We supply drive parts to builders of small solar trackers. They need a slewing drive with its motor: one closed unit, bolted between a post and a panel frame, that carries the panel and turns it after the sun. It moves for about 13 seconds every quarter of an hour and stands in wind, rain and dust for the rest. It must hold the panel with the power off, because a tracker in a field has no power to spare for holding.

The builder's controller supplies 24 V DC through a reversing bridge, with a current limit that can be set up to 2 A. It counts pulses on two channels to know position and direction, and has its own 5 to 24 V supply for sensors. Fitters must be able to change the motor without taking the panel down.

We are a turning, milling and gear-cutting shop that buys in castings and forgings. We have no machine for grinding teeth, and tools made for a single part must pay for themselves within the first year.

| Target | Value |
|---|---|
| Volume | 2,000 a year |
| Torque | 400 N m rated, 1,200 N m peak |
| Holding torque, unpowered | 2,200 N m |
| Speed at rated torque | 0.29 deg/s |
| Load along the axis | 980 kg (9.6 kN) turning, 30 kN standing |
| Side load; tilting moment | 16.6 kN; 1,100 N m |
| Play at the output | 0.2 deg at most |
| Rated input | 24 W |
| Protection | IP65 |
| Mounting, both faces | six M10 on a 100 mm circle |
| Space, without cable | 460 x 225 mm, 95 mm between mounting faces |
| Mass | 16 kg at most |
| Works cost | 240 euros at most |

**Design reasoning**

**Little power, much holding**

At 400 N m and 0.29 deg/s the output is only 400 x 0.0051 = 2 W. The hard cases come at standstill: 2,200 N m of wind torque with no current, and 1,100 N m of tilt. Strength, locking and sealing therefore decide the design, and efficiency comes second.

**Locking without a brake**

A pinion on a toothed ring is efficient, but it can be driven backwards. An 18-tooth pinion on a 62-tooth ring would still see 2,200 x 18 / 62 = 640 N m, so it needs a large gearbox and a brake. A worm needs neither. I take one start, module 2, on a pitch diameter of 36 mm: the lead angle is atan(2 / 36) = 3.2 deg. With friction of 0.12 the friction angle is about 7.3 deg, so the worm locks. Two starts would give 6.3 deg, too close for a panel that shakes in the wind.

The wheel has 62 teeth and the centres are 80 mm apart. Module 3 with the same tooth count would make the drive about 250 mm wide, over the 225 allowed. Module 2 has to carry 2,200 / 0.0621 = 35 kN at the teeth, so the load must be shared. An hourglass worm does that: its 25 mm throat spans about four pitches of 6.3 mm. The wheel stays a plain helical gear that an ordinary hob cuts.

The worm is 42CrMo4 and the wheel C45, both induction hardened. We cannot grind teeth, so a form insert generates the thread on the lathe and the flanks are polished after hardening.

**Carrying the panel in 85 mm**

A ball slewing ring would need its own hardened and ground raceways. The cost aim decides against it: two stock 32010 tapered bearings do the work. They sit back to back on a post in the housing, and their load lines meet the axis about 40 mm apart. Tilt puts 1,100 / 0.04 = 27.5 kN on each; the worm's force and the side load bring the upper one to 27.5 + 14 + 22 = 64 kN, against a static rating of over 80 kN. Moving them 20 mm further apart would lower that force but make the drive 105 mm high.

The post is 50 mm outside and 36.5 mm inside. Tilt, the worm's side force and the side load, acting together, bend its foot with 1,100 + 35 x 18 + 16.6 x 55 = 2,640 N m, or about 300 MPa before the notch effect of its 1 mm fillet. That rules out cast aluminium. The housing is sand-cast ductile iron, with one core for the wheel's chamber and the worm's tunnel. Post, seal seat and hub thread are turned in one holding.

A hollow bolt, the hub, clamps both cones. At 400 N m its M36 x 1.5 thread gives about 400 / (0.2 x 0.036) = 55 kN. A spacer ground to the gauged gap sets the preload.

**A ring too narrow for its bolts**

The wheel and output ring are one forging. The given 100 mm bolt circle leaves only 2.5 mm between an M10 thread and the 115 mm seal track. So the threads begin 18 mm below the face, under plain 10.5 mm counterbores, where a 119 mm step leaves 4.5 mm of wall. The price is longer mounting bolts.

**Holding the worm while the motor is off**

The worm's 35 kN of thrust can act either way. It runs in two opposed 33205 tapered bearings, held by a cap at one end and an adapter at the other, both milled from C45 bar. Shims centre the throat and set the preload. The adapter has four M5 screws of its own, sunk under the motor flange. They clamp with about 46 kN and are meant to let the gearmotor come off under load.

**575:1 in line with the worm**

A 1,725 rpm motor needs 35,650:1 in all. The worm gives 62, which leaves 575. A second worm stage at 30% efficiency would need 2.3 times the motor power of a planetary train at 70%: about 35 W of input at 400 N m, against the 24 allowed. Four planetary stages give 5 x 5 x 5 x 4.6 = 575 inside a 58 mm ring gear that serves them all.

| Current | Torque at the worm | Torque at the ring |
|---|---|---|
| 1 A | 0.082 x 575 x 0.7 = 33 N m | 33 x 62 x 0.3 = 610 N m |
| 1.9 A, the limit to set | 66 N m | 1,230 N m |
| 3.2 A, stalled with no limit | 115 N m | about 2,150 N m |

At these efficiencies even an unlimited stall stays just below the 2,200 N m that the drive must hold, but a worm at 31% would already pass it. There is no clutch, so the current limit has to stay set even with larger teeth. The teeth as drawn miss that load, so until they have grown only the current limit protects them in a stall.

The nine planets of the fast stages make 18,000 a year, which speaks for a sintering tool if its payback can be shown. The four output planets are 16 mm wide, hobbed and case hardened, as are the suns. Carriers are parted from tempered bar and float between stamped washers. The output shaft is one piece with the last carrier, runs in two 6002 bearings, and drives the worm through a 4 mm key.

Four M4 screws clamp the ring gear to the aluminium flange and hold 4 x 4.4 kN x 0.15 x 25.5 mm = 67 N m by friction. Two dowels in a slip fit take anything beyond that.

**Keeping water out and grease in**

A 115 x 130 lip seal closes the gap outside the ring, and a 65 x 80 seal the gap inside it. The inner lip points outward: rain presses it shut, and old grease can leave past it. O-rings seal the end plates, flange, hub and rear cover. A seal on the worm's nose keeps the housing's grease out of the gearbox.

**Counting turns**

A four-pole magnet on the motor's rear shaft passes two Hall latches, which run on the controller's 5 to 24 V sensor supply, and gives two pulses a turn on each channel: 2 x 35,650 = 71,300 a turn of the ring. One seven-core cable carries motor and sensor lines through a gland in the rear cover. No cable crosses the turning joint.

**Assembly and service**

The worm goes in first, with its bearings, shims and end plates. The wheel is then turned down into mesh, and hub and ring seals follow. The gearbox is stacked on its flange, closed with the motor and covered by a tube bonded to the flange. The finished gearmotor slides into the worm and takes four M6 screws. In the field it is changed as a unit. Board and plugs are reached through the rear cover, but the bonded tube makes replacing the motor inside it a workshop job.

**Check against the brief**

- Volume, 2,000 a year: served by one casting, one forging and bar work; capacity to be tested.
- Rated torque and speed: met by calculation. At 610 N m it still turns at 1,725 / 35,650 rpm = 0.29 deg/s.
- Peak torque: 1,230 N m calculated, a thin margin that rests on the worm's 30%. To be tested. The wheel's tooth roots then see 1,820 x 1,230 / 2,200 = 1,020 MPa; their fatigue must be worked out with the larger teeth.
- Holding torque: missed. I estimate 1,820 MPa at the wheel's tooth roots, close to their static limit, so this is a survival load. A broken tooth would let the panel swing, so the teeth must grow before release, within the 225 - 199 = 26 mm of width still free; that adds mass and cost. The model still has module 2. A coarser module alone may gain little, since fewer teeth would share the load in the 25 mm throat. Module, tooth count, throat and centres have to be worked out together, then the housing, seals and gearbox ratio that follow from them, and the result tested at 2,200 N m.
- Axial loads, side load and tilt: not shown. The post's 300 MPa is at the yield of common ductile irons, 250 to 320 MPa. Iron grade, fillet and the bearings with thrust added have to be worked out before release, then tested under combined load.
- Play: 0.14 mm at 62.1 mm radius is 0.13 deg nominal; to be measured.
- Input: met by calculation, about 16 W at 400 N m and 24 W at 610 N m.
- Motor change with the panel up: possible as a whole gearmotor. The adapter's own screws clamp with 46 kN against 35 kN of thrust, but a scatter of 25% in tightening leaves only 46 x 0.75 = 34.5 kN. Larger screws or tightening by angle must mend that; then to be tested at full holding torque with the screws at the loose end of that scatter.
- IP65: to be tested.
- Mounting: met, but the output bolts must reach at least 28 mm into the ring.
- Space: met, 413 x 199 x 85 mm with gland, nipple and screw heads.
- Mass: estimated at 12.5 to 14 kg with the teeth as drawn, which leaves 16 - 14 = 2 kg for larger ones; to be weighed.
- Cost and tool payback: not costed; prices for casting, forging and tools are needed before release. Stock bearings, the shared ring gear and sintered planets serve them.

Two further weak spots remain. The gearbox screws hold by friction only just what the current limit allows, so the dowels' seats have to be worked out for 115 N m. The flats that drive the output sun may be marked by an unlimited stall, and must grow longer in a thicker carrier.

design.py (build123d, millimetres) builds the pieces and their assembly, and ends with product, the parts list, where each made piece names the folder of its shop programs. Its other words: bodies: what moves as one, the first standing still; joins: how the copies of a body hold; joints: a tree, each at 0 in the pose drawn; couples: gears, screws, belts and cables; cables: drawn only; order: each copy with the way it comes from, and how far; show: about six seconds of the product at work; stands: false if it is held, hung or bolted down; mounted: what a wall, door or bench holds; planet: wheels on a carrier; part_of: the larger machine; yearly: how many are made in a year; spec: the ratings, loads, sizes and flows of such a product; drives: what moves each axis; tools: tool points with their payload. Part 1 of 2:

FILE: design.py
"""Enclosed worm slewing drive, 3 inch, 62:1, with a 24 V planetary gearmotor and a Hall encoder."""

import functools
from math import acos, atan, cos, degrees, pi, radians, sin, sqrt, tan

from build123d import *


# ---------------------------------------------------------------- Axes
CENTRES = 80  # slewing axis to worm axis
WORM_HEIGHT = 48  # worm axis above the back face
RING_FACE = 85  # output face above the back face
RING_ANGLE, HUB_ANGLE = 5, 68  # first hole of ring and hub, from +x
LEAD_IN = 0.5  # chamfer on bores, spigots and shaft ends
SLIP = 0.04  # off the diameter of a spigot or a sliding shaft
PRESS = 0.02  # on the diameter of a pressed shank or pin
SEAT_GRIP = 0.012  # on the diameter of a turning bearing seat, m5
EDGE_BREAK = 0.3

# ---------------------------------------------------------------- Housing
BODY_D, BODY_TOP, LAND_D = 150, 82, 130
DRAFT = 1.2  # degrees, both ways from the worm's plane
FLARE_Z, FLARE_R, FLARE_ANGLE = 32, 15, 30  # where the body turns in toward its land
DISH_D, DISH_DEPTH, DISH_FLOOR_D, DISH_R = 80, 10, 68, 9
BARREL_END, SQUARE, CORNER_R = 70, 66, 5
WAIST, WAIST_R, WAIST_END, BLOCK_START = 64, 30, 34, 50
BLEND_R = 5  # between barrel and body
RIB_X, RIB_T, RIB_R, RIB_FOOT, RIB_SLOPE = 29, 10, 3.5, (-56, 1), 29
BOLT_CIRCLE, BOLTS, BOLT_D = 100, 6, 10
BACK_THREAD, RING_THREAD = 18, 14
CHAMBER_D, CHAMBER_FLOOR, CHAMBER_TOP, CAST_R = 136, 28, 68, 4
THROAT_D = 129  # passes the wheel and stops the main seal
TUNNEL_D, TUNNEL_END = 53, 46  # cored room round the worm
POST_TOP, POST_SHOULDER, POST_SHOULDER_D, POST_PLAY = 73, 30, 70, 0.03  # the cones slide on it to take their preload
POST_FILLET = 1  # at its foot, the most that a 32010 clears
PLATE_SCREW_PITCH, PLATE_SCREW_D, PLATE_THREAD = 53, 6, 15
NIPPLE_D, PLUG_D, FINE_PITCH, NIPPLE_SEAT_D, NIPPLE_SEAT = 8, 10, 1, 12, 31.3
PLUG_LENGTH = 8  # DIN 906

# ---------------------------------------------------------------- Rating plate
LABEL_L, LABEL_W, LABEL_T, LABEL_SEAT_R, LABEL_SEAT_ARC = 62, 30, 0.5, 74.6, 50
RIVET_D, RIVET_L, RIVET_HOLE, RIVET_EDGE = 2, 3, 2.2, 3.5

# ---------------------------------------------------------------- Main bearing, hub and seals
MAIN_BEARING = (50, 80, 20, 20, 15.5, 22)  # ISO 355 32010: bore, outside, width, cone, cup, rollers
POST_D, RING_BORE, MAIN_WIDTH = MAIN_BEARING[:3]
SPACER_D, SPACER_L, SPACER_PLAY = 58, 4, 0.2
SPACER_BLANK = 4.9  # each spacer is ground down from this to suit its two bearings
CUP_SHOULDER_D, CUP_GRIP, RING_FILLET = 73, 0.04, 0.8  # the cups sit in a P7 bore
UPPER_CUP = POST_SHOULDER + MAIN_WIDTH + SPACER_L
HUB_SEAT = UPPER_CUP + MAIN_WIDTH
HUB_D, HUB_TOP, HUB_BORE, HUB_END_D = 65, 83.5, 17, 34
HUB_HOLES, HUB_HOLE_CIRCLE, HUB_HOLE_D, HUB_HOLE_DEPTH = 4, 45, 7.5, 7  # for a pin spanner, their depth
HUB_THREAD_D, HUB_PITCH, HUB_THREAD_START, HUB_THREAD_END = 36, 1.5, 16, POST_SHOULDER  # in the housing's floor, below the post's foot
HUB_SHANK_D, HUB_NECK_D, HUB_NECK_Z, RELIEF = 36.5, 33.7, 32, 3  # the shank fills the post and backs it against tilt
HUB_ORING, HUB_ORING_Z, ORING_RAMP = (33, 2), 65, (0.8, 3)
HUB_MINOR_D = HUB_THREAD_D - 1.083 * HUB_PITCH
RING_D = 115
RING_COUNTERBORE = (10.5, 18)  # ISO 273 fine; the ring's threads begin under it, below the thin wall of the seal's track
RING_STEP_D, RING_STEP_TOP = 119, 68  # backs the first turns of those threads, under the seal and inside the hob's path
MAIN_SEAL, MAIN_SEAL_Z = (RING_D, 130, 12), 69.5  # DIN 3760: shaft, seat, width
INNER_SEAL, INNER_SEAL_Z = (HUB_D, RING_BORE, 8), 74.5  # its lip points outward
LIP_GRIP, CASE_GRIP = 0.2, 0.12  # a seal's lip is this much inside its shaft, and its case outside its seat

# ---------------------------------------------------------------- Worm gearing
MODULE, WHEEL_TEETH, WHEEL_WIDTH, PRESSURE_ANGLE = 2, 62, 32, 20
WHEEL_BACKLASH, WORM_BACKLASH, TOOTH_CHAMFER = 0.08, 0.06, 1.5  # 0.13 degrees of play at the ring
HARD_DEPTH = 2.5  # wheel and worm are induction hardened through their teeth and on under the roots
WORM_PITCH_D = 2 * CENTRES - MODULE * WHEEL_TEETH
HELIX = round(degrees(atan(MODULE / WORM_PITCH_D)), 1)
WHEEL_R = MODULE * WHEEL_TEETH / cos(radians(HELIX)) / 2
WHEEL_BOTTOM = WORM_HEIGHT - WHEEL_WIDTH / 2
WORM_THROAT, WORM_THREAD_END, WORM_NECK_D = 12.5, 18, 30  # half lengths of the hourglass and its run-out
WORM_TURNS, WORM_ROOT_W, WORM_RELIEF = 6, 0.8, 15  # least width of the root and least lean of a flank; the root has one diameter
WORM_BEARING = (25, 52, 22, 22, 18, 16)  # ISO 355 33205, for the 35 kN of thrust at holding torque
JOURNAL_D, BARREL_BORE, WORM_BEARING_WIDTH = WORM_BEARING[:3]
SPIGOT_L, SPIGOT_BORE, SHIM = 3.5, 44, (42, BARREL_BORE, 0.5)  # a pack of DIN 988 shims, 0.1 to 0.9 as gauged
CUP_END = BARREL_END - SPIGOT_L - SHIM[2]
WORM_SHOULDER = CUP_END - WORM_BEARING_WIDTH
JOURNAL_END, WORM_NOSE = 66, 78
WORM_SEAL = (22, 35, 7)  # DIN 3760
INPUT_D, INPUT_DEPTH, KEYWAY_TOP, CHIP_ROOM = 12, 44, 7.8, (16.5, 4)
KEY, KEY_X, KEY_SEAT, KEY_GRIP = (4, 4, 36), 59, 2.5, 0.03  # DIN 6885 A: width, height, length, in a P9 seat

# ---------------------------------------------------------------- End plates
CAP_T, ADAPTER_T, FLANGE_T = 10, 12, 10
CAP_ORING, FLANGE_ORING = (54, 1.5), (55, 1.5)
FLANGE_LOOP = (48.5, 12.5)  # the flange's O-ring lies in a square on its corner, between the adapter's screws and the gearbox's: inner side, radius
ADAPTER_SCREW, ADAPTER_SCREW_AT, ADAPTER_COUNTERBORE, ADAPTER_THREAD = (5, 16), (27.5, 17.5), (9, 5.5), 12  # sunk under the flange
GROOVE_W, GROOVE_DEPTH, GROOVE_INSET = 2.2, 1.15, 0.3  # face grooves for 1.5 cord
PILOT_D, PILOT_L, PILOT_RECESS, ADAPTER_BORE = 40, 2.5, 3, 27
FLANGE_X = BARREL_END + ADAPTER_T

# ---------------------------------------------------------------- Planetary gearbox, 5 x 5 x 5 x 4.6 = 575
GEAR_MODULE, GEAR_BACKLASH, RING_TEETH, RING_ADDENDUM = 0.6, 0.05, 72, 0.85
SUN_TEETH, PLANETS, PLANET_W, PIN = 18, 3, 8, (5, 14)
OUT_SUN_TEETH, OUT_PLANETS, OUT_PLANET_W, OUT_PIN = 20, 4, 16, (6, 24)
PLANET_TEETH, OUT_PLANET_TEETH = (RING_TEETH - SUN_TEETH) // 2, (RING_TEETH - OUT_SUN_TEETH) // 2
ORBIT, OUT_ORBIT = GEAR_MODULE * (SUN_TEETH + PLANET_TEETH) / 2, GEAR_MODULE * (OUT_SUN_TEETH + OUT_PLANET_TEETH) / 2
STAGE_RATIO, OUT_RATIO = 1 + RING_TEETH / SUN_TEETH, 1 + RING_TEETH / OUT_SUN_TEETH
PIN_PLAY, END_PLAY = 0.05, 0.1
GEAR_LEAD_IN, RING_LEAD_IN, PUNCH_LAND = 0.5, 1, 0.15  # at the ends of the teeth; on a pressed gear a chamfer ends in a land
PINION_GRIP = 0.02  # off the pinion's bore, for the motor's h6 shaft
CARRIER_D, CARRIER_T, OUT_CARRIER_T = 41, 6, 8
SHANK_D, SHANK_FLATS, SHANK_L = 9, 6.5, 5.5
WASHER = (16, CARRIER_D, 0.5)
SHAFT_BEARING = (15, 32, 9)  # 6002
SHAFT_TIP, SHAFT_STEP, SHAFT_BEARING_X, SHAFT_COLLAR_D = 38, 81, 85, 19
SHAFT_CLIP, BORE_CLIP = (14.3, 19, 1), (33.7, 27.5, 1.2)  # DIN 471 15 and DIN 472 32: groove, free edge, thickness
CLIP_PLAY = 0.1
SHAFT_SHOULDER = SHAFT_BEARING_X + 2 * SHAFT_BEARING[2]
GEARBOX_X, GEARBOX_D, GEARBOX_SOCKET = 108, 58, 3
TIE_CIRCLE, TIE_SCREW, TIE_COUNTERBORE, TIE_THREAD = 51, (4, 30), (7.5, 5), 11
DOWEL, DOWEL_ANGLE, DOWEL_DEPTH = (4, 12), 45, 7
DOWEL_SLIP_D = 4.1  # H7 in the ring gear: the flange's socket centres it, and the dowels only clock it and back its screws against overload
OUT_CARRIER_X = GEARBOX_X + 0.5
STAGE_GAP = 3 * END_PLAY + WASHER[2]
STAGE_L = CARRIER_T + PLANET_W + STAGE_GAP
CARRIER_X = [OUT_CARRIER_X + OUT_CARRIER_T + OUT_PLANET_W + STAGE_GAP + k * STAGE_L for k in range(4)]
MOTOR_PLATE_X = CARRIER_X.pop()
MOTOR_PLATE_D, MOTOR_PLATE_SPIGOT, MOTOR_PLATE_T = 50, 9, 10.5
GEAR_SOCKET = MOTOR_PLATE_SPIGOT + 0.2  # the ring's teeth reach over the last thrust washer and centre it
SIDE_SCREW, SIDE_SCREW_ANGLE, SIDE_THREAD, SIDE_COUNTERSINK = (3, 10), 45, 8, 7.1
MOTOR_X = MOTOR_PLATE_X + MOTOR_PLATE_T

# ---------------------------------------------------------------- Motor and encoder
MOTOR_D, MOTOR_L, MOTOR_WALL, FRONT_BELL, REAR_BELL, REAR_BELL_D = 58, 80, 2, 9, 15, 53
MOTOR_PILOT, MOTOR_SHAFT_D, MOTOR_BEARING = (22, 2), 6, (6, 19, 6)
MOTOR_SCREW_CIRCLE, MOTOR_SCREW = 36, (4, 12)
ARMATURE_D, ARMATURE_SLOTS, STACK, MAGNET_ARC, AIR_GAP = 41, 12, (18, 52), 130, 0.5
COMMUTATOR_D, COMMUTATOR, BRUSH = 16, (61, 72), (5, 6, 11)
BOARD_D, BOARD_T, BOARD_SLOT, BOARD_FLAT, BOARD_LIFT = 50, 1.6, 8, 13, 3
STANDOFF_CIRCLE, STANDOFF_ANGLES, BOARD_HOLE = 40, (90, 270), 3.2
STANDOFF_D, STANDOFF_AF, STANDOFF_L, STANDOFF_STUD, STANDOFF_THREAD = 3, 5.5, 35, 8, 7
HALL_R, HALL_ANGLE = 8.5, 45  # two latches, a quarter of a pole pair apart
ENCODER_RING, ENCODER_GAP = (20, 4), 2
ENCODER_SOCKET, ENCODER_SOCKET_R = (4.5, 9.9, 6), 16  # JST PH, four ways
POWER_SOCKET, POWER_SOCKET_R = (8.5, 13, 9), 19  # keyed, three ways
SOCKET_WALL, PLUG_GRIP = 0.6, 3
MOTOR_END = MOTOR_X + MOTOR_L
BOARD_X = MOTOR_END + BOARD_LIFT

# ---------------------------------------------------------------- Motor tube and cables
TUBE_X, TUBE_END, TUBE_D = FLANGE_X + FLANGE_T, 271, 63.5
TUBE_STEPS, TUBE_RAMP = [(186, 64.5), (255, 63.3)], 3  # the x at which it steps, and to what diameter
TUBE_BORE, FLANGE_SEAT, COVER_SEAT = 59, (61, 20), (60, 12)  # as drawn, and the two bored seats with their depths
COVER_D, COVER_END, COVER_CORNER, COVER_SEAM = 61.2, 313, 4, 0.5
COVER_X, COVER_BORE, COVER_PLAY, COVER_SCREW = 261, 54.5, 0.08, (3, 10)  # its spigot centres it in the tube, over the motor's rear bell
COVER_FLOOR = BOARD_X + BOARD_T + STANDOFF_L
COVER_ORING, COVER_ORING_X, TUBE_LEAD_IN = (57, 1.5), 265, (0.5, 1.5)
BOND_GAP = 0.15
GLAND_D, GLAND_PITCH, GLAND_AF, GLAND_L, GLAND_THREAD = 12, 1.5, 15, 13, 6
GLAND_WASHER, GLAND_SEAT = (GLAND_D, 16, 1), 0.8  # squeezed to this
GLAND_X = COVER_END + GLAND_SEAT
CABLE_D = 6.5
POWER_LEAD_D, ENCODER_LEAD_D = 3.5, 2.5  # its cores, where the sheath ends

PITCH = {3: 0.5, 4: 0.7, 5: 0.8, 6: 1, 10: 1.5}  # ISO 261 coarse
CLEARANCE = {3: 3.4, 4: 4.5, 5: 5.5, 6: 6.6}  # ISO 273
BASE = (Align.CENTER, Align.CENTER, Align.MIN)


# ================================================================ Shared features
def polar(r, angle):
    return r * cos(radians(angle)), r * sin(radians(angle))


def turned(*points, mode=Mode.ADD):
    """Revolves a half section about Z. A point is (r, z), or (r, z, chamfer)."""
    with BuildSketch(Plane.XZ) as half:
        Polygon(*[p[:2] for p in points], align=None)
        for r, z, size in (p for p in points if len(p) == 3):
            chamfer(half.vertices().sort_by_distance((r, z, 0))[0], size)
    return revolve(half.sketch, Axis.Z, mode=mode)


@functools.cache
def drilled(d, depth, thread=None, thread_depth=0, mouth=0, point=140):
    """The room of a blind hole that runs down from z = 0, with its drill point, thread and chamfer."""
    wide = (thread or d) / 2
    top = [(wide + mouth, 1), (wide + mouth, 0), (wide, -mouth)] if mouth else [(wide, 1)]
    step = [(wide, -thread_depth), (d / 2, -thread_depth)] if thread else []
    with BuildPart() as hole:
        turned((0, 1), *top, *step, (d / 2, -depth), (0, -depth - d / 2 / tan(radians(point / 2))))
    return hole.part


def tap_drill_depth(d, depth):
    return depth + 3 * PITCH[d]


def tapped(d, depth, point=140):
    return drilled(d - PITCH[d], tap_drill_depth(d, depth), d, depth, point=point)


def gear_outline(module, teeth, thinning, tip=1, root=1.25, helix=0):
    """Involute teeth, the first one on +X. Each flank is an arc through three points of the involute."""
    pitch = module * teeth / cos(radians(helix)) / 2
    base, outer, inner = pitch * cos(radians(PRESSURE_ANGLE)), pitch + tip * module, pitch - root * module
    involute = lambda r: degrees(tan(acos(base / r)) - acos(base / r))
    half = lambda r: 90 / teeth - degrees(thinning / 2 / pitch) + involute(pitch) - involute(max(r, base))
    low = max(base, inner)
    radii = low, (low + outer) / 2, outer
    edges = []
    for k in range(teeth):
        a, b = 360 * k / teeth, 360 * (k + 1) / teeth
        edges += [Edge.make_three_point_arc(*(polar(r, a + side * half(r)) for r in radii)) for side in (-1, 1)]
        edges.append(Edge.make_three_point_arc(*(polar(outer, a + side * half(outer)) for side in (-1, 0, 1))))
        edges.append(Edge.make_line(polar(inner, a + half(low)), polar(inner, b - half(low))))
        if inner < low:
            edges += [Edge.make_line(polar(inner, a + side * half(low)), polar(low, a + side * half(low))) for side in (-1, 1)]
    outline = Face(Wire(edges))
    return outline if outline.normal_at().Z > 0 else -outline


def square_plate(thickness):
    """The square of the barrel's ends with its four screw holes, from z = 0 up."""
    with BuildSketch() as outline:
        RectangleRounded(SQUARE, SQUARE, CORNER_R)
        with GridLocations(PLATE_SCREW_PITCH, PLATE_SCREW_PITCH, 2, 2):
            Circle(CLEARANCE[PLATE_SCREW_D] / 2, mode=Mode.SUBTRACT)
    extrude(outline.sketch, thickness)


def ring(bore, outside, length, z=0, mode=Mode.ADD):
    turned((bore / 2, z), (outside / 2, z), (outside / 2, z + length), (bore / 2, z + length), mode=mode)


def on_worm_axis(x, turn=0, way=1):
    """Lays a piece's Z along the worm's axis, toward the motor (1) or away from it (-1)."""
    return Location((x, -CENTRES, WORM_HEIGHT), (0, 90 * way, 0)) * Rot(Z=turn)


def round_axis(r, angle, z=0):
    return Rot(Z=angle) * Pos(r, 0, z)


def radial(r, angle, z):
    """On a round wall, with Z pointing out of it."""
    return round_axis(r, angle, z) * Rot(Y=90)


# ================================================================ Housing
SLOPE = tan(radians(DRAFT))
SCREW_PLACES = [(a * PLATE_SCREW_PITCH / 2, b * PLATE_SCREW_PITCH / 2) for a in (1, -1) for b in (1, -1)]
ADAPTER_PLACES = [tuple(Vector(ADAPTER_SCREW_AT).rotate(Axis.Z, 90 * k))[:2] for k in range(4)]
RIVET_PLACES = [(90 + a * degrees((LABEL_L / 2 - RIVET_EDGE) / (LABEL_SEAT_R + LABEL_T / 2)), b * (LABEL_W / 2 - RIVET_EDGE)) for a in (1, -1) for b in (1, -1)]
PLUG_FACE = BODY_D / 2 - 0.3


def barrel_section(x):
    """Square at the ends, round at the waist; the upper inner corner stays full and runs into the body."""
    u = min(1, max(0, (BLOCK_START - abs(x)) / (BLOCK_START - WAIST_END)))
    share = u * u * (3 - 2 * u)
    half, r = (SQUARE + (WAIST - SQUARE) * share) / 2, CORNER_R + (WAIST_R - CORNER_R) * share
    edge = half * (1 - SLOPE)
    with BuildSketch(Plane.YZ.offset(x)) as section:
        with Locations((-CENTRES, WORM_HEIGHT)):
            Polygon((half, 0), (edge, half), (-edge, half), (-half, 0), (-edge, -half), (edge, -half), align=None)
        for y, z, radius in ((-edge, half, r), (-edge, -half, r), (edge, -half, r), (edge, half, CORNER_R), (half, 0, 40)):
            fillet(section.vertices().sort_by_distance((y - CENTRES, z + WORM_HEIGHT, 0))[0], radius)
    return section.sketch.face()


@functools.cache
def housing_outside():
    """The casting's outside, run on past the faces that are machined."""
    over = 10
    with BuildPart() as barrel:
        loft([barrel_section(x) for x in range(-BARREL_END - over, BARREL_END + over + 1, 4)])
    with BuildPart() as body:
        with BuildSketch(Plane.YZ) as half:
            with BuildLine():
                wall = Polyline((LAND_D / 2 - over * SLOPE * 2, -over), (0, -over), (0, BODY_TOP + over), (BODY_D / 2 - (BODY_TOP + over - WORM_HEIGHT) * SLOPE, BODY_TOP + over),
                                (BODY_D / 2, WORM_HEIGHT), (BODY_D / 2 - (WORM_HEIGHT - FLARE_Z) * SLOPE, FLARE_Z))
                shoulder = JernArc(wall @ 1, wall % 1, FLARE_R, -FLARE_ANGLE)
                hollow = TangentArc(shoulder @ 1, (LAND_D / 2, 0), tangent=shoulder % 1)
                Line(hollow @ 1, wall @ 0)
            make_face()
            fillet(half.vertices().sort_by(Axis.X)[-1], 80)
        revolve(axis=Axis.Z)
    with BuildPart() as ribs:
        for x in (RIB_X, -RIB_X):
            with BuildSketch(Plane((x, *RIB_FOOT), (1, 0, 0), (0, -cos(radians(RIB_SLOPE)), sin(radians(RIB_SLOPE))))) as rib:
                Polygon((RIB_T / 2, 0), (RIB_T / 2 + 1.5, 24), (-RIB_T / 2 - 1.5, 24), (-RIB_T / 2, 0), align=None)
                fillet(rib.vertices().group_by(Axis.Y)[0], RIB_R)
            extrude(amount=44)
    with BuildPart() as casting:
        add(body.part)
        for part, radius in ((barrel.part, BLEND_R), (ribs.part, RIB_R)):
            before = casting.part
            add(part)
            fillet(new_edges(before, part, combined=casting.part), radius)
        with BuildSketch(Plane.YZ) as dish:
            Polygon((0, -over), (DISH_D - DISH_FLOOR_D / 2, -DISH_DEPTH), (DISH_FLOOR_D / 2, DISH_DEPTH), (0, DISH_DEPTH), align=None)
            fillet(dish.vertices().sort_by_distance((DISH_FLOOR_D / 2, DISH_DEPTH, 0))[0], DISH_R)
        revolve(axis=Axis.Z, mode=Mode.SUBTRACT)
    return casting.part


def housing_room(stock=0):
    """The wheel's chamber round the post, and the worm's tunnel; with stock, as the core leaves them."""
    post, throat, bore, high = POST_SHOULDER_D / 2, THROAT_D / 2 - stock, BARREL_BORE / 2 - stock, BODY_TOP + 30
    seat = (POST_D - POST_PLAY) / 2
    with BuildPart() as room:
        with BuildSketch(Plane.YZ) as half:
            top = [(0, high), (0, POST_TOP + stock), (POST_D / 2 + stock, POST_TOP + stock), (POST_D / 2 + 2 * stock, POST_SHOULDER + 4 * stock)] if stock else \
                  [(0, high), (0, POST_TOP), (seat - 2 * LEAD_IN, POST_TOP), (seat, POST_TOP - 2 * LEAD_IN), (seat, POST_SHOULDER)]
            Polygon(*top, (post - stock, POST_SHOULDER + stock), (post + POST_SHOULDER - CHAMBER_FLOOR, CHAMBER_FLOOR), (CHAMBER_D / 2, CHAMBER_FLOOR),
                    (CHAMBER_D / 2, CHAMBER_TOP - (CHAMBER_D - THROAT_D) / 2), (throat, CHAMBER_TOP + stock), (throat, high), align=None)
            fillet(half.vertices().sort_by_distance((CHAMBER_D / 2, CHAMBER_FLOOR, 0))[0], CAST_R)
            if not stock:
                fillet(half.vertices().sort_by_distance((seat, POST_SHOULDER, 0))[0], POST_FILLET)
        revolve(axis=Axis.Z)
        with BuildPart(mode=Mode.PRIVATE) as tunnel:
            step, far = TUNNEL_END + TUNNEL_D / 2 - bore, BARREL_END + 30
            turned((0, -far), (bore, -far), (bore, -step), (TUNNEL_D / 2, -TUNNEL_END), (TUNNEL_D / 2, TUNNEL_END), (bore, step), (bore, far), (0, far))
        add(on_worm_axis(0) * tunnel.part)
    return room.part


@functools.cache
def make_housing():
    seat, thread, shank, relief = MAIN_SEAL[1] / 2, HUB_THREAD_D / 2, HUB_SHANK_D / 2, HUB_THREAD_START - RELIEF
    with BuildPart() as housing:
        add(housing_outside())
        split(bisect_by=Plane.XY)
        split(bisect_by=Plane.XY.offset(BODY_TOP), keep=Keep.BOTTOM)
        for way in (1, -1):
            with Locations(on_worm_axis(way * BARREL_END, way=way)):
                Box(SQUARE + 16, SQUARE + 16, 20, align=BASE, mode=Mode.SUBTRACT)
        add(housing_room(), mode=Mode.SUBTRACT)
        # Seat of the main seal; relief, thread and bore for the hub
        turned((POST_D, MAIN_SEAL_Z), (seat, MAIN_SEAL_Z), (seat, BODY_TOP - LEAD_IN), (seat + LEAD_IN, BODY_TOP), (POST_D, BODY_TOP), mode=Mode.SUBTRACT)
        turned((0, 0), (HUB_MINOR_D / 2, 0), (HUB_MINOR_D / 2, relief), (shank, relief), (shank, HUB_THREAD_START), (thread, HUB_THREAD_START), (thread, HUB_THREAD_END),
               (shank, HUB_THREAD_END + shank - thread), (shank, POST_TOP - ORING_RAMP[1]), (shank + ORING_RAMP[0], POST_TOP), (0, POST_TOP), mode=Mode.SUBTRACT)
        # Mounting holes
        with Locations(*[round_axis(BOLT_CIRCLE / 2, 360 * k / BOLTS) * Rot(X=180) for k in range(BOLTS)]):
            add(tapped(BOLT_D, BACK_THREAD), mode=Mode.SUBTRACT)
        # Barrel ends
        for way in (1, -1):
            with Locations(on_worm_axis(way * BARREL_END, way=way)):
                with Locations((0, 0, -2 * LEAD_IN)):
                    Cone(BARREL_BORE / 2 - LEAD_IN, BARREL_BORE / 2 + LEAD_IN, 2 * LEAD_IN, align=BASE, mode=Mode.SUBTRACT)
                with Locations(*SCREW_PLACES):
                    add(tapped(PLATE_SCREW_D, PLATE_THREAD), mode=Mode.SUBTRACT)
        with Locations(on_worm_axis(BARREL_END)), Locations(*ADAPTER_PLACES):
            add(tapped(ADAPTER_SCREW[0], ADAPTER_THREAD), mode=Mode.SUBTRACT)
        # Grease nipple and vent plug
        with Locations(radial(CENTRES + NIPPLE_SEAT, -90, WORM_HEIGHT)):
            Cylinder(NIPPLE_SEAT_D / 2, 5, align=BASE, mode=Mode.SUBTRACT)
            Cylinder(NIPPLE_D / 2, 16, mode=Mode.SUBTRACT)
        with Locations(radial(BODY_D / 2, 180, WORM_HEIGHT)):
            Cylinder(PLUG_D / 2, 20, mode=Mode.SUBTRACT)
        # Seat and rivet holes of the rating plate
        with BuildSketch(Plane.XY.offset(FLARE_Z)):
            SlotArc(Edge.make_circle(LABEL_SEAT_R + 10, start_angle=90 - LABEL_SEAT_ARC / 2, end_angle=90 + LABEL_SEAT_ARC / 2), 20)
        extrude(amount=BODY_TOP, mode=Mode.SUBTRACT)
        with Locations(*[radial(LABEL_SEAT_R, a, WORM_HEIGHT + z) for a, z in RIVET_PLACES]):
            add(drilled(RIVET_D, RIVET_L + 0.5, point=118), mode=Mode.SUBTRACT)
    return housing.part


def make_rating_plate():
    span = degrees(LABEL_L / (LABEL_SEAT_R + LABEL_T / 2))
    with BuildPart() as plate:
        with BuildSketch(Plane.XZ.rotated((0, 0, 90 - span / 2))):
            with Locations((LABEL_SEAT_R + LABEL_T / 2, 0)):
                Rectangle(LABEL_T, LABEL_W)
        revolve(axis=Axis.Z, revolution_arc=span)
        with Locations(*[radial(LABEL_SEAT_R, a, z) for a, z in RIVET_PLACES]):
            Cylinder(RIVET_HOLE / 2, 4, mode=Mode.SUBTRACT)
    return plate.part


# ================================================================ Slewing ring
WHEEL_TWIST = degrees(WHEEL_WIDTH * tan(radians(HELIX)) / WHEEL_R)


def make_worm_wheel():
    """Wheel and output ring in one, with z = 0 under its teeth."""
    face, tip, bore = RING_FACE - WHEEL_BOTTOM, WHEEL_R + MODULE, (RING_BORE - CUP_GRIP) / 2
    upper, lower, ledge = UPPER_CUP - WHEEL_BOTTOM, UPPER_CUP - SPACER_L - WHEEL_BOTTOM, RING_STEP_TOP - WHEEL_BOTTOM
    teeth = gear_outline(MODULE, WHEEL_TEETH, WHEEL_BACKLASH, tip=1.2, helix=HELIX)
    with BuildPart() as wheel:
        loft([teeth, Pos(Z=WHEEL_WIDTH) * Rot(Z=WHEEL_TWIST) * teeth], ruled=True)
        turned((0, -1), (tip - TOOTH_CHAMFER - 1, -1), (tip, TOOTH_CHAMFER), (tip, WHEEL_WIDTH - TOOTH_CHAMFER), (tip - TOOTH_CHAMFER - 1, WHEEL_WIDTH + 1), (0, WHEEL_WIDTH + 1), mode=Mode.INTERSECT)
        turned((0, WHEEL_WIDTH), (RING_STEP_D / 2, WHEEL_WIDTH), (RING_STEP_D / 2, ledge, EDGE_BREAK), (RING_D / 2, ledge), (RING_D / 2, face, 2 * LEAD_IN), (0, face))
        fillet(wheel.edges().filter_by(GeomType.CIRCLE).sort_by_distance((RING_D / 2, 0, ledge))[0], RING_FILLET)
        turned((0, 0), (bore + LEAD_IN, 0), (bore, LEAD_IN), (bore, lower), (CUP_SHOULDER_D / 2, lower), (CUP_SHOULDER_D / 2, upper), (bore, upper), (bore, face - LEAD_IN),
               (bore + LEAD_IN, face), (0, face), mode=Mode.SUBTRACT)
        with Locations((0, 0, face)), PolarLocations(BOLT_CIRCLE / 2, BOLTS):
            add(drilled(*RING_COUNTERBORE, mouth=EDGE_BREAK), mode=Mode.SUBTRACT)
            add(tapped(BOLT_D, RING_COUNTERBORE[1] + RING_THREAD), mode=Mode.SUBTRACT)
    return wheel.part


HUB_GROOVE = HUB_SHANK_D - 1.6 * HUB_ORING[1], 1.4 * HUB_ORING[1]  # diameter, width


def make_hub():
    """A hollow bolt that passes through the post and clamps the cones onto the housing's floor, with z = 0 under its head."""
    top, end, start, relief, groove = (z - HUB_SEAT for z in (HUB_TOP, DISH_DEPTH, HUB_THREAD_START, HUB_NECK_Z, HUB_ORING_Z))
    shank, thread, neck, nose = (HUB_SHANK_D - SLIP) / 2, HUB_THREAD_D / 2, HUB_NECK_D / 2, HUB_END_D / 2
    with BuildPart() as hub:
        turned((HUB_BORE / 2, top, 2 * LEAD_IN), (HUB_D / 2, top, 2 * LEAD_IN), (HUB_D / 2, 0, LEAD_IN), (shank, 0), (shank, relief + RELIEF, shank - thread), (neck, relief + RELIEF), (neck, relief),
               (thread, relief), (thread, start + thread - nose), (nose, start), (nose, end, LEAD_IN), (HUB_BORE / 2, end, 2 * LEAD_IN))
        ring(HUB_GROOVE[0], HUB_D, HUB_GROOVE[1], groove - HUB_GROOVE[1] / 2, Mode.SUBTRACT)
        with Locations((0, 0, top)), PolarLocations(HUB_HOLE_CIRCLE / 2, HUB_HOLES):
            CounterSinkHole(HUB_HOLE_D / 2, HUB_HOLE_D / 2 + EDGE_BREAK, HUB_HOLE_DEPTH, 90)
    return hub.part


def make_bearing_spacer():
    with BuildPart() as spacer:
        bore = (POST_D + SPACER_PLAY) / 2
        turned((bore, 0, EDGE_BREAK), (SPACER_D / 2, 0), (SPACER_D / 2, SPACER_L), (bore, SPACER_L, EDGE_BREAK))
    return spacer.part


# ================================================================ Worm and its end plates
WORM_TIP_R = WHEEL_R - MODULE  # of the throat, about the wheel's axis
WORM_ROOT = CENTRES - WHEEL_R - 1.25 * MODULE
WORM_CREST = CENTRES - sqrt(WORM_TIP_R ** 2 - WORM_THROAT ** 2)
WHEEL_BASE_R = WHEEL_R * cos(radians(PRESSURE_ANGLE))
TIP_ROLL = tan(acos(WHEEL_BASE_R / (WHEEL_R + 1.05 * MODULE)))  # the involute's roll angle just past the wheel's tip
BASE_ANGLE = (pi * MODULE / 2 + WORM_BACKLASH) / 2 / WHEEL_R + tan(radians(PRESSURE_ANGLE)) - radians(PRESSURE_ANGLE)  # half a tooth, on the base circle


def tooth_point(turns, side, roll):
    """A point on the involute of the wheel's tooth that lies so many turns from the worm's middle: its radius and z in the worm, and the flank's lean."""
    lean = roll - BASE_ANGLE - side * 2 * pi * turns / WHEEL_TEETH
    return CENTRES - WHEEL_BASE_R * (cos(lean) + roll * sin(lean)), side * WHEEL_BASE_R * (roll * cos(lean) - sin(lean)), lean


def enveloping_flank(turns, side, r):
    """The flank's z at radius r. It wraps the wheel's involute, so that each tooth bears along a line; past the tooth's tip, and where it would stand steeper, it leans by the relief."""
    relief, roll = radians(WORM_RELIEF), TIP_ROLL
    for _ in range(6):
        radius, z, lean = tooth_point(turns, side, roll)
        roll = min(TIP_ROLL, roll + max((radius - r) / (WHEEL_BASE_R * roll * cos(lean)), relief - lean))
    return z + side * (r - radius) * tan(relief)


def worm_flank(turns, side, r):
    """Toward the run-outs the idle outer flank gives way, so that the root keeps its width."""
    root = enveloping_flank(turns, 1, WORM_ROOT) - enveloping_flank(turns, -1, WORM_ROOT)
    return enveloping_flank(turns, side, r) + side * max(0, WORM_ROOT_W - root) * (side * turns > 0)


def groove_section(turns):
    """The groove in a plane through the worm's axis."""
    feet, flanks = [], []
    for side in (-1, 1):
        tip = tooth_point(turns, side, TIP_ROLL)[0]
        points = [Vector(*polar(r, 360 * turns), worm_flank(turns, side, r)) for r in (WORM_ROOT, *(tip + 0.6 * MODULE * k for k in range(5)))]
        feet.append(Edge.make_line(*points[:2]))
        flanks.append(Edge.make_spline(points[1:], parameters=list(range(5))))
    return Wire([Edge.make_line(feet[0] @ 0, feet[1] @ 0), feet[1], flanks[1], Edge.make_line(flanks[1] @ 1, flanks[0] @ 1), flanks[0], feet[0]])


def worm_groove():
    """The right-handed groove, lofted half a turn at a time."""
    faces = [Face(groove_section(end * WORM_TURNS / 2)) for end in (-1, 1)]
    for k in range(-WORM_TURNS, WORM_TURNS):
        faces += Solid.make_loft([groove_section((k + i / 12) / 2) for i in range(13)]).faces().filter_by(GeomType.PLANE, reverse=True)
    return Solid(Shell(faces)).fix()


@functools.cache
def make_worm():
    neck, journal, nose, floor = WORM_NECK_D / 2, (JOURNAL_D + SEAT_GRIP) / 2, WORM_SEAL[0] / 2, WORM_NOSE - INPUT_DEPTH
    with BuildPart() as worm:
        with BuildSketch(Plane.XZ):
            with BuildLine():
                throat = ThreePointArc((WORM_CREST, -WORM_THROAT), (CENTRES - WORM_TIP_R, 0), (WORM_CREST, WORM_THROAT))
                Polyline(throat @ 1, (neck, WORM_THREAD_END), (neck, WORM_SHOULDER), (journal, WORM_SHOULDER), (journal, JOURNAL_END - LEAD_IN), (journal - LEAD_IN, JOURNAL_END),
                         (nose, JOURNAL_END), (nose, WORM_NOSE - LEAD_IN), (nose - LEAD_IN, WORM_NOSE), (0, WORM_NOSE), (0, -JOURNAL_END), (journal - LEAD_IN, -JOURNAL_END),
                         (journal, LEAD_IN - JOURNAL_END), (journal, -WORM_SHOULDER), (neck, -WORM_SHOULDER), (neck, -WORM_THREAD_END), throat @ 0)
            make_face()
        revolve(axis=Axis.Z)
        add(worm_groove(), mode=Mode.SUBTRACT)
        # Input bore with its keyway and the broach's chip room
        with Locations((0, 0, WORM_NOSE)):
            add(drilled(INPUT_D, INPUT_DEPTH, mouth=LEAD_IN), mode=Mode.SUBTRACT)
        with Locations((0, 0, floor)):
            Cylinder(CHIP_ROOM[0] / 2, CHIP_ROOM[1], align=BASE, mode=Mode.SUBTRACT)
        with Locations((0, 0, floor + 2)):
            Box(KEYWAY_TOP, KEY[0], INPUT_DEPTH, align=(Align.MIN, Align.CENTER, Align.MIN), mode=Mode.SUBTRACT)
    return worm.part


def barrel_plate(thickness):
    """What cap and adapter share: the square, the spigot that presses the cup, and the O-ring's groove."""
    square_plate(thickness)
    turned((SPIGOT_BORE / 2, 0), ((BARREL_BORE - SLIP) / 2, 0), ((BARREL_BORE - SLIP) / 2, -SPIGOT_L, LEAD_IN), (SPIGOT_BORE / 2, -SPIGOT_L))
    groove = CAP_ORING[0] - 2 * GROOVE_INSET
    ring(groove, groove + 2 * GROOVE_W, GROOVE_DEPTH, mode=Mode.SUBTRACT)


def make_end_cap():
    with BuildPart() as cap:
        barrel_plate(CAP_T)
    return cap.part


def flange_loop(offset):
    """The line that runs so far outside the inner wall of the flange O-ring's groove."""
    side, corner = FLANGE_LOOP
    with BuildSketch(mode=Mode.PRIVATE) as loop:
        RectangleRounded(side + 2 * offset, side + 2 * offset, corner + offset, rotation=45)
    return loop.sketch.face().outer_wire()


def make_motor_adapter():
    seal, pilot, floor = WORM_SEAL[1] / 2, PILOT_D / 2, ADAPTER_T - PILOT_RECESS
    with BuildPart() as adapter:
        barrel_plate(ADAPTER_T)
        turned((0, 0), (seal + LEAD_IN, 0), (seal, LEAD_IN), (seal, WORM_SEAL[2]), (ADAPTER_BORE / 2, WORM_SEAL[2]), (ADAPTER_BORE / 2, floor), (pilot, floor),
               (pilot, ADAPTER_T - LEAD_IN), (pilot + LEAD_IN, ADAPTER_T), (0, ADAPTER_T), mode=Mode.SUBTRACT)
        extrude(Pos(Z=ADAPTER_T) * Face(flange_loop(GROOVE_W), [flange_loop(0)]), GROOVE_DEPTH, dir=(0, 0, -1), mode=Mode.SUBTRACT)
        with Locations((0, 0, ADAPTER_T)), Locations(*ADAPTER_PLACES):
            CounterBoreHole(CLEARANCE[ADAPTER_SCREW[0]] / 2, ADAPTER_COUNTERBORE[0] / 2, ADAPTER_COUNTERBORE[1], ADAPTER_T)
    return adapter.part


# ================================================================ Gearbox
TUBE_SPIGOT_D = FLANGE_SEAT[0] - BOND_GAP
RING_TIP_D = GEAR_MODULE * (RING_TEETH - 2 * RING_ADDENDUM)
GEARBOX_L = MOTOR_PLATE_X + MOTOR_PLATE_SPIGOT - GEARBOX_X
SIDE_SCREW_X = MOTOR_PLATE_X + MOTOR_PLATE_SPIGOT / 2
HEAD_SINK = SIDE_COUNTERSINK / 2 - 1.12 * SIDE_SCREW[0]  # a countersunk head lies this far under the face


def make_motor_flange():
    """Square flange and bearing housing in one, with z = 0 on the adapter."""
    floor, seat, shoulder = GEARBOX_X - FLANGE_X, SHAFT_BEARING[1] / 2, SHAFT_BEARING_X - FLANGE_X
    rim = floor + GEARBOX_SOCKET
    with BuildPart() as flange:
        square_plate(FLANGE_T)
        turned((0, -PILOT_L), ((PILOT_D - SLIP) / 2, -PILOT_L, LEAD_IN), ((PILOT_D - SLIP) / 2, FLANGE_T), (TUBE_SPIGOT_D / 2, FLANGE_T), (TUBE_SPIGOT_D / 2, rim, LEAD_IN), (0, rim))
        turned((0, -PILOT_L), (ADAPTER_BORE / 2, -PILOT_L), (ADAPTER_BORE / 2, shoulder), (seat, shoulder), (seat, floor - LEAD_IN), (seat + LEAD_IN, floor), (GEARBOX_D / 2, floor),
               (GEARBOX_D / 2, rim), (0, rim), mode=Mode.SUBTRACT)
        ring(seat, BORE_CLIP[0], BORE_CLIP[2] + CLIP_PLAY, SHAFT_SHOULDER - FLANGE_X, Mode.SUBTRACT)
        with Locations(Rot(X=180)), PolarLocations(TIE_CIRCLE / 2, 4):
            CounterBoreHole(CLEARANCE[TIE_SCREW[0]] / 2, TIE_COUNTERBORE[0] / 2, TIE_COUNTERBORE[1], floor)
        with Locations((0, 0, floor)), PolarLocations(TIE_CIRCLE / 2, 2, DOWEL_ANGLE):
            add(drilled(DOWEL[0] - PRESS, DOWEL_DEPTH), mode=Mode.SUBTRACT)
    return flange.part


def ring_gear_hole():
    return gear_outline(GEAR_MODULE, RING_TEETH, -GEAR_BACKLASH, tip=1.25, root=RING_ADDENDUM)


def make_ring_gear():
    outside, socket = (GEARBOX_D - SLIP) / 2, MOTOR_PLATE_D / 2
    with BuildPart() as gear:
        turned((0, 0), (outside, 0, LEAD_IN), (outside, GEARBOX_L, LEAD_IN), (socket, GEARBOX_L, LEAD_IN), (socket, GEARBOX_L - GEAR_SOCKET), (0, GEARBOX_L - GEAR_SOCKET))
        extrude(ring_gear_hole(), GEARBOX_L, mode=Mode.SUBTRACT)
        mouth, run, floor = RING_TIP_D / 2 + RING_LEAD_IN, 2 * RING_LEAD_IN, GEARBOX_L - GEAR_SOCKET
        turned((0, 0), (mouth, 0), (mouth - run, run), (mouth - run, floor - run), (mouth, floor), (0, floor), mode=Mode.SUBTRACT)
        with Locations(Rot(X=180)):
            with PolarLocations(TIE_CIRCLE / 2, 4):
                add(tapped(TIE_SCREW[0], TIE_THREAD), mode=Mode.SUBTRACT)
            with PolarLocations(TIE_CIRCLE / 2, 2, -DOWEL_ANGLE):
                add(drilled(DOWEL_SLIP_D, DOWEL_DEPTH), mode=Mode.SUBTRACT)
        with Locations(*[radial(GEARBOX_D / 2, SIDE_SCREW_ANGLE + 90 * k, SIDE_SCREW_X - GEARBOX_X) for k in range(4)]):
            CounterSinkHole(CLEARANCE[SIDE_SCREW[0]] / 2, SIDE_COUNTERSINK / 2, 6, 90)
    return gear.part


def make_output_shaft():
    """Shaft and last carrier in one, with z = 0 at its tip."""
    step, clip, shoulder, disc = (x - SHAFT_TIP for x in (SHAFT_STEP, SHAFT_BEARING_X, SHAFT_SHOULDER, OUT_CARRIER_X))
    nose, journal, back = (INPUT_D - SLIP) / 2, (SHAFT_BEARING[0] + SEAT_GRIP) / 2, disc + OUT_CARRIER_T
    with BuildPart() as shaft:
        turned((0, 0), (nose, 0, LEAD_IN), (nose, step), (journal, step, LEAD_IN), (journal, shoulder), (SHAFT_COLLAR_D / 2, shoulder), (SHAFT_COLLAR_D / 2, disc),
               (CARRIER_D / 2, disc, LEAD_IN), (CARRIER_D / 2, back, LEAD_IN), (0, back))
        ring(SHAFT_CLIP[0], SHAFT_COLLAR_D, SHAFT_CLIP[2] + CLIP_PLAY, clip - SHAFT_CLIP[2] - CLIP_PLAY, Mode.SUBTRACT)
        with BuildSketch(Plane.YZ.offset(INPUT_D / 2 - KEY_SEAT)):
            with Locations((0, KEY_X - SHAFT_TIP)):
                SlotOverall(KEY[2], KEY[0] - KEY_GRIP, rotation=90)
        extrude(amount=KEY[1], mode=Mode.SUBTRACT)
        with Locations((0, 0, back)), PolarLocations(OUT_ORBIT, OUT_PLANETS):
            CounterSinkHole((OUT_PIN[0] - PRESS) / 2, OUT_PIN[0] / 2 + EDGE_BREAK, OUT_CARRIER_T, 90)
    return shaft.part


def shank_outline(d, flats):
    with BuildSketch(mode=Mode.PRIVATE) as outline:
        Circle(d / 2)
        Rectangle(2 * d, flats, mode=Mode.INTERSECT)
    return outline.sketch.face()


def make_carrier():
    with BuildPart() as carrier:
        turned((0, 0), (CARRIER_D / 2, 0, EDGE_BREAK), (CARRIER_D / 2, CARRIER_T, EDGE_BREAK), (0, CARRIER_T))
        extrude(shank_outline(SHANK_D, SHANK_FLATS), CARRIER_T, mode=Mode.SUBTRACT)
        with Locations((0, 0, CARRIER_T)), PolarLocations(ORBIT, PLANETS):
            CounterSinkHole((PIN[0] - PRESS) / 2, PIN[0] / 2 + EDGE_BREAK, counter_sink_angle=90)
    return carrier.part


def gear_blank(teeth, width, bore=0, land=0):
    """The round that a gear's teeth are cut from, with a lead-in at both ends of teeth and bore."""
    tip, over = GEAR_MODULE * (teeth + 2) / 2, 0.2
    if land:
        rim = [(tip - land - GEAR_LEAD_IN, 0), (tip - land, GEAR_LEAD_IN), (tip + over, GEAR_LEAD_IN)]
        mouth = [(bore / 2, EDGE_BREAK), (bore / 2 + land, EDGE_BREAK), (bore / 2 + land + EDGE_BREAK, 0)]
    else:
        rim = [(tip - GEAR_LEAD_IN, 0), (tip + over, GEAR_LEAD_IN + over)]
        mouth = [(bore / 2, EDGE_BREAK), (bore / 2 + EDGE_BREAK, 0)] if bore else [(0, 0)]
    with BuildPart(mode=Mode.PRIVATE) as blank:
        turned(*mouth, *rim, *[(r, width - z) for r, z in reversed(mouth + rim)])
    return blank.part


def spur_gear(teeth, width, bore=0, land=0):
    extrude(gear_outline(GEAR_MODULE, teeth, GEAR_BACKLASH), width)
    add(gear_blank(teeth, width, bore, land), mode=Mode.INTERSECT)


def make_planet():
    with BuildPart() as planet:
        spur_gear(PLANET_TEETH, PLANET_W, PIN[0] + PIN_PLAY, PUNCH_LAND)
    return planet.part


def make_output_planet():
    with BuildPart() as planet:
        spur_gear(OUT_PLANET_TEETH, OUT_PLANET_W, OUT_PIN[0] + PIN_PLAY)
    return planet.part


def sun_width(planet_width):
    return planet_width + STAGE_GAP - 2 * END_PLAY

def sun_gear(teeth, planet_width):
    """Teeth from z = 0 up, and behind them a shank with two flats that is pressed into its carrier."""
    width, r = sun_width(planet_width), (SHANK_D + PRESS) / 2
    with BuildPart() as sun:
        spur_gear(teeth, width)
        with BuildPart():
            turned((0, width), (r, width), (r, width + SHANK_L, LEAD_IN), (0, width + SHANK_L))
            Box(2 * SHANK_D, SHANK_FLATS + PRESS, 2 * (width + SHANK_L), mode=Mode.INTERSECT)
    return sun.part


def make_sun():
    return sun_gear(SUN_TEETH, PLANET_W)


def make_output_sun():
    return sun_gear(OUT_SUN_TEETH, OUT_PLANET_W)


def make_motor_pinion():
    with BuildPart() as pinion:
        spur_gear(SUN_TEETH, sun_width(PLANET_W), MOTOR_SHAFT_D - PINION_GRIP)
    return pinion.part


def make_thrust_washer():
    with BuildPart() as washer:
        ring(*WASHER)
    return washer.part


def make_motor_plate():
    spigot, collar, bore = (MOTOR_PLATE_D - SLIP) / 2, GEARBOX_D / 2, MOTOR_PILOT[0] / 2
    with BuildPart() as plate:
        turned((bore, 0), (spigot, 0, LEAD_IN), (spigot, MOTOR_PLATE_SPIGOT), (collar, MOTOR_PLATE_SPIGOT), (collar, MOTOR_PLATE_T, LEAD_IN), (bore, MOTOR_PLATE_T, LEAD_IN))
        with Locations(Rot(X=180)), PolarLocations(MOTOR_SCREW_CIRCLE / 2, 4):
            CounterBoreHole(CLEARANCE[MOTOR_SCREW[0]] / 2, TIE_COUNTERBORE[0] / 2, TIE_COUNTERBORE[1])
        with Locations(*[radial(MOTOR_PLATE_D / 2, SIDE_SCREW_ANGLE + 90 * k, SIDE_SCREW_X - MOTOR_PLATE_X) for k in range(4)]):
            add(tapped(SIDE_SCREW[0], SIDE_THREAD, point=118), mode=Mode.SUBTRACT)
    return plate.part


# ================================================================ Motor tube, rear cover and encoder board
def tube_wall():
    """The tube's outside as (diameter, x), from the flange on."""
    wall = [(TUBE_D, TUBE_X)]
    for x, d in TUBE_STEPS:
        wall += [(wall[-1][0], x), (d, x + TUBE_RAMP)]
    return [*wall, (wall[-1][0], TUBE_END)]


def make_motor_tube():
    length, bore, front, rear = TUBE_END - TUBE_X, TUBE_BORE / 2, FLANGE_SEAT[0] / 2, COVER_SEAT[0] / 2
    with BuildPart() as tube:
        turned((front, 0, EDGE_BREAK), *[(d / 2, x - TUBE_X) for d, x in tube_wall()], (rear + TUBE_LEAD_IN[0], length), (rear, length - TUBE_LEAD_IN[1]), (rear, length - COVER_SEAT[1]),
               (bore, length - COVER_SEAT[1] - rear + bore), (bore, FLANGE_SEAT[1] + front - bore), (front, FLANGE_SEAT[1]))
    return tube.part


COVER_GROOVE = COVER_SEAT[0] - 1.6 * COVER_ORING[1], 1.4 * COVER_ORING[1]  # diameter, width
COVER_SPIGOT = COVER_SEAT[0] - COVER_PLAY, TUBE_END + COVER_SEAM - COVER_X  # diameter, length
STANDOFF_PLACES = [polar(STANDOFF_CIRCLE / 2, a) for a in STANDOFF_ANGLES]


def make_rear_cover():
    """A cup over encoder and plugs, screwed to the standoffs, with z = 0 at its mouth."""
    end, floor = COVER_END - COVER_X, COVER_FLOOR - COVER_X
    with BuildPart() as cover:
        turned((COVER_BORE / 2, 0, LEAD_IN), (COVER_SPIGOT[0] / 2, 0, LEAD_IN), (COVER_SPIGOT[0] / 2, COVER_SPIGOT[1]), (COVER_D / 2, COVER_SPIGOT[1]), (COVER_D / 2, end), (0, end), (0, floor),
               (COVER_BORE / 2, floor))
        fillet(cover.edges().filter_by(GeomType.CIRCLE).sort_by(Axis.Z)[-1], COVER_CORNER)
        ring(COVER_GROOVE[0], TUBE_D, COVER_GROOVE[1], COVER_ORING_X - COVER_X - COVER_GROOVE[1] / 2, Mode.SUBTRACT)
        with Locations((0, 0, end)):
            Hole(GLAND_D / 2)
            with Locations(*STANDOFF_PLACES):
                CounterSinkHole(CLEARANCE[COVER_SCREW[0]] / 2, SIDE_COUNTERSINK / 2, counter_sink_angle=90)
    return cover.part


def make_encoder_board():
    """Its slot lets it slide out from under the magnet."""
    with BuildPart() as board:
        with BuildSketch():
            Circle(BOARD_D / 2)
            with Locations((BOARD_FLAT, 0)):
                Rectangle(BOARD_D, BOARD_D, align=(Align.MIN, Align.CENTER), mode=Mode.SUBTRACT)
                SlotCenterToCenter(2 * BOARD_FLAT, BOARD_SLOT, mode=Mode.SUBTRACT)
            with Locations(*STANDOFF_PLACES):
                Circle(BOARD_HOLE / 2, mode=Mode.SUBTRACT)
        extrude(amount=BOARD_T)
    return board.part


# ================================================================ Bought: bearings and seals
def raceway(size, z):
    """Radii of the cone's and the cup's raceway, z from the cone's back face."""
    bore, outside = size[:2]
    section = (outside - bore) / 2
    return bore / 2 + 0.47 * section - z * tan(radians(11)), outside / 2 - 0.04 * section - z * tan(radians(14))


def make_cup(size):
    _, outside, width, _, cup, _ = size
    with BuildPart() as race:
        turned((raceway(size, width - cup)[1], width - cup), (outside / 2, width - cup), (outside / 2, width, LEAD_IN), (raceway(size, width)[1], width))
    return race.part


def make_cone(size):
    """The inner ring with its rollers, and without their cage"""
    bore, _, width, cone, cup, rollers = size
    start, end = width - cup + 0.5, cone - 2.5
    (a_in, a_out), (b_in, b_out) = raceway(size, start), raceway(size, end)
    lean = atan((a_in + a_out - b_in - b_out) / 2 / (end - start))
    with BuildPart() as race:
        turned((bore / 2, 0, 2 * LEAD_IN), (a_in + 1.5, 0), (a_in + 1.5, start - 1), (a_in + 0.3, start - 1), (b_in, end + 1), (b_in + 0.8, end + 1), (b_in + 0.8, cone), (bore / 2, cone))
        with PolarLocations((a_in + a_out) / 2, rollers), Locations(Location((0, 0, start), (0, -degrees(lean), 0))):
            Cone(((a_out - a_in) / 2 - 0.02) * cos(lean), ((b_out - b_in) / 2 - 0.02) * cos(lean), (end - start) / cos(lean), align=BASE)
    return race.part


def make_ball_bearing_inner():
    with BuildPart() as race:
        ring(SHAFT_BEARING[0], 20.4, SHAFT_BEARING[2])
    return race.part


def make_ball_bearing_outer():
    outside, width = SHAFT_BEARING[1] / 2, SHAFT_BEARING[2]
    with BuildPart() as race:
        turned((10.25, 0.3), (13.3, 0.3), (13.3, 0), (outside, 0), (outside, width), (13.3, width), (13.3, width - 0.3), (10.25, width - 0.3))
    return race.part


def make_lip_seal(size):
    """Open toward the grease at z = 0; its back has a shallow groove between case and dust lip."""
    shaft, seat, width = size[0] / 2, size[1] / 2 + CASE_GRIP, size[2]
    with BuildPart() as seal:
        turned((seat, 0, 0.3), (seat, width, 0.3), (seat - 2, width), (seat - 2.5, width - 0.6), (shaft + 2.2, width - 0.6), (shaft + 1.5, width), (shaft + 0.1, width), (shaft + 0.8, width - 2),
               (shaft - LIP_GRIP, 2.2), (shaft + 0.8, 0.8), (shaft + 2.4, 0.8), (shaft + 2.4, width - 2.4), (seat - 1.8, width - 2.4), (seat - 1.8, 0))
    return seal.part


def make_purge_seal(size):
    """Open toward the grease at z = 0, and pressed in by its rubber-covered steel case. Its one lip points outward: rain presses it shut, and spent grease lifts it."""
    shaft, seat, width = size[0] / 2, size[1] / 2 + CASE_GRIP, size[2]
    with BuildPart() as seal:
        turned((seat, 0, 0.3), (seat, width, 0.3), (seat - 2, width), (seat - 3, width - 1.6), (shaft + 2.6, width - 1.6), (shaft + 0.7, width), (shaft - LIP_GRIP, width - 0.8),
               (shaft + 2.2, width - 3.6), (seat - 1.8, width - 3.6), (seat - 1.8, 0))
    return seal.part


def make_flange_oring():
    with BuildPart() as oring:
        path = flange_loop(GROOVE_INSET + FLANGE_ORING[1] / 2)
        with BuildSketch(Plane(path @ 0, z_dir=path % 0)):
            Circle(FLANGE_ORING[1] / 2)
        sweep(path=path)
    return oring.part


def make_oring(size):
    with BuildPart() as oring:
        Torus((size[0] + size[1]) / 2, size[1] / 2)
    return oring.part


def make_plain_ring(bore, outside, length):
    with BuildPart() as part:
        ring(bore, outside, length)
    return part.part


def make_circlip(size):
    groove, edge, thickness = size
    with BuildPart() as clip:
        ring(min(groove, edge), max(groove, edge), thickness)
        Box(groove, groove / 6, 4 * thickness, align=(Align.MIN, Align.CENTER, Align.CENTER), mode=Mode.SUBTRACT)
    return clip.part


# ================================================================ Bought: fasteners and fittings
def hexagon(across_flats, z, height, mode=Mode.ADD):
    with BuildSketch(Plane.XY.offset(z)) as outline:
        RegularPolygon(across_flats / 2, 6, major_radius=False)
    extrude(outline.sketch, height, mode=mode)


@functools.cache
def make_cap_screw(d, length):
    head, key = {4: (7, 3), 5: (8.5, 4), 6: (10, 5)}[d]  # ISO 4762
    with BuildPart() as screw:
        turned((0, -length), (d / 2, -length, 0.1 * d), (d / 2, 0), (head / 2, 0), (head / 2, d, 0.09 * d), (0, d))
        hexagon(key, 0.45 * d, d, Mode.SUBTRACT)
    return screw.part


def make_countersunk_screw(d, length):
    with BuildPart() as screw:  # ISO 10642
        turned((0, -length), (d / 2, -length, 0.1 * d), (d / 2, -0.62 * d), (1.12 * d, 0), (0, 0))
        hexagon(2 * d / 3, -0.44 * d, d, Mode.SUBTRACT)
    return screw.part


def make_dowel(d, length):
    with BuildPart() as pin:
        turned((0, 0), (d / 2, 0, 0.4), (d / 2, length, 0.4), (0, length))
    return pin.part


def make_key():
    with BuildPart() as key:
        with BuildSketch(Plane.YZ):
            SlotOverall(KEY[2], KEY[0], rotation=90)
        extrude(amount=KEY[1])
    return key.part


def make_drive_rivet():
    with BuildPart() as rivet:  # ISO 8746
        with BuildSketch(Plane.XZ):
            with BuildLine():
                shank = Polyline((0, 0.65 * RIVET_D), (0, -RIVET_L), (0.35 * RIVET_D, -RIVET_L), (RIVET_D / 2, 0.5 - RIVET_L), (RIVET_D / 2, 0), (0.9 * RIVET_D, 0))
                TangentArc(shank @ 0, shank @ 1, tangent=(1, 0))
            make_face()
        revolve(axis=Axis.Z)
    return rivet.part


NIPPLE_THREAD = 5.5


def make_grease_nipple():
    with BuildPart() as nipple:  # DIN 71412 A
        hexagon(9, 0, 4)
        turned((0, -NIPPLE_THREAD), (NIPPLE_D / 2, -NIPPLE_THREAD, LEAD_IN), (NIPPLE_D / 2, 0), (5.3, 0), (5.3, 3.4), (4.3, 4), (0, 4), mode=Mode.INTERSECT)
        turned((0, -NIPPLE_THREAD), (NIPPLE_D / 2, -NIPPLE_THREAD, LEAD_IN), (NIPPLE_D / 2, 4), (2.9, 4.6), (2.3, 6.5), (2.3, 7.5), (3.25, 9), (3.25, 10), (2.2, 12.4), (1, 12.4), (1, 12), (0, 12))
        turned((0, -NIPPLE_THREAD), (1.2, -NIPPLE_THREAD), (1.2, 10), (0, 10), mode=Mode.SUBTRACT)  # passage, up to the ball
    return nipple.part


def make_vent_plug():
    with BuildPart() as plug:  # DIN 906
        turned((0, -PLUG_LENGTH), (PLUG_D / 2, -PLUG_LENGTH, LEAD_IN), (PLUG_D / 2, 0, LEAD_IN), (0, 0))
        hexagon(5, -4, 4, Mode.SUBTRACT)
    return plug.part


def make_cable_gland():
    r, bore = GLAND_AF / 2, CABLE_D / 2
    with BuildPart() as gland:
        hexagon(GLAND_AF, 1, 3.5)
        hexagon(GLAND_AF, 6, 5)
        turned((0, 0), (r + 1, 0), (r + 1, 10.3), (r, 11), (0, 11), mode=Mode.INTERSECT)
        turned((bore, -GLAND_THREAD), (GLAND_D / 2, -GLAND_THREAD, LEAD_IN), (GLAND_D / 2, 0), (r - 0.3, 0), (r - 0.3, 4.5), (GLAND_D / 2, 4.5), (GLAND_D / 2, 6), (r - 0.1, 6),
               (r - 0.1, GLAND_L, 1.5), (bore, GLAND_L))
        Cylinder(bore, 3 * GLAND_L, mode=Mode.SUBTRACT)
    return gland.part
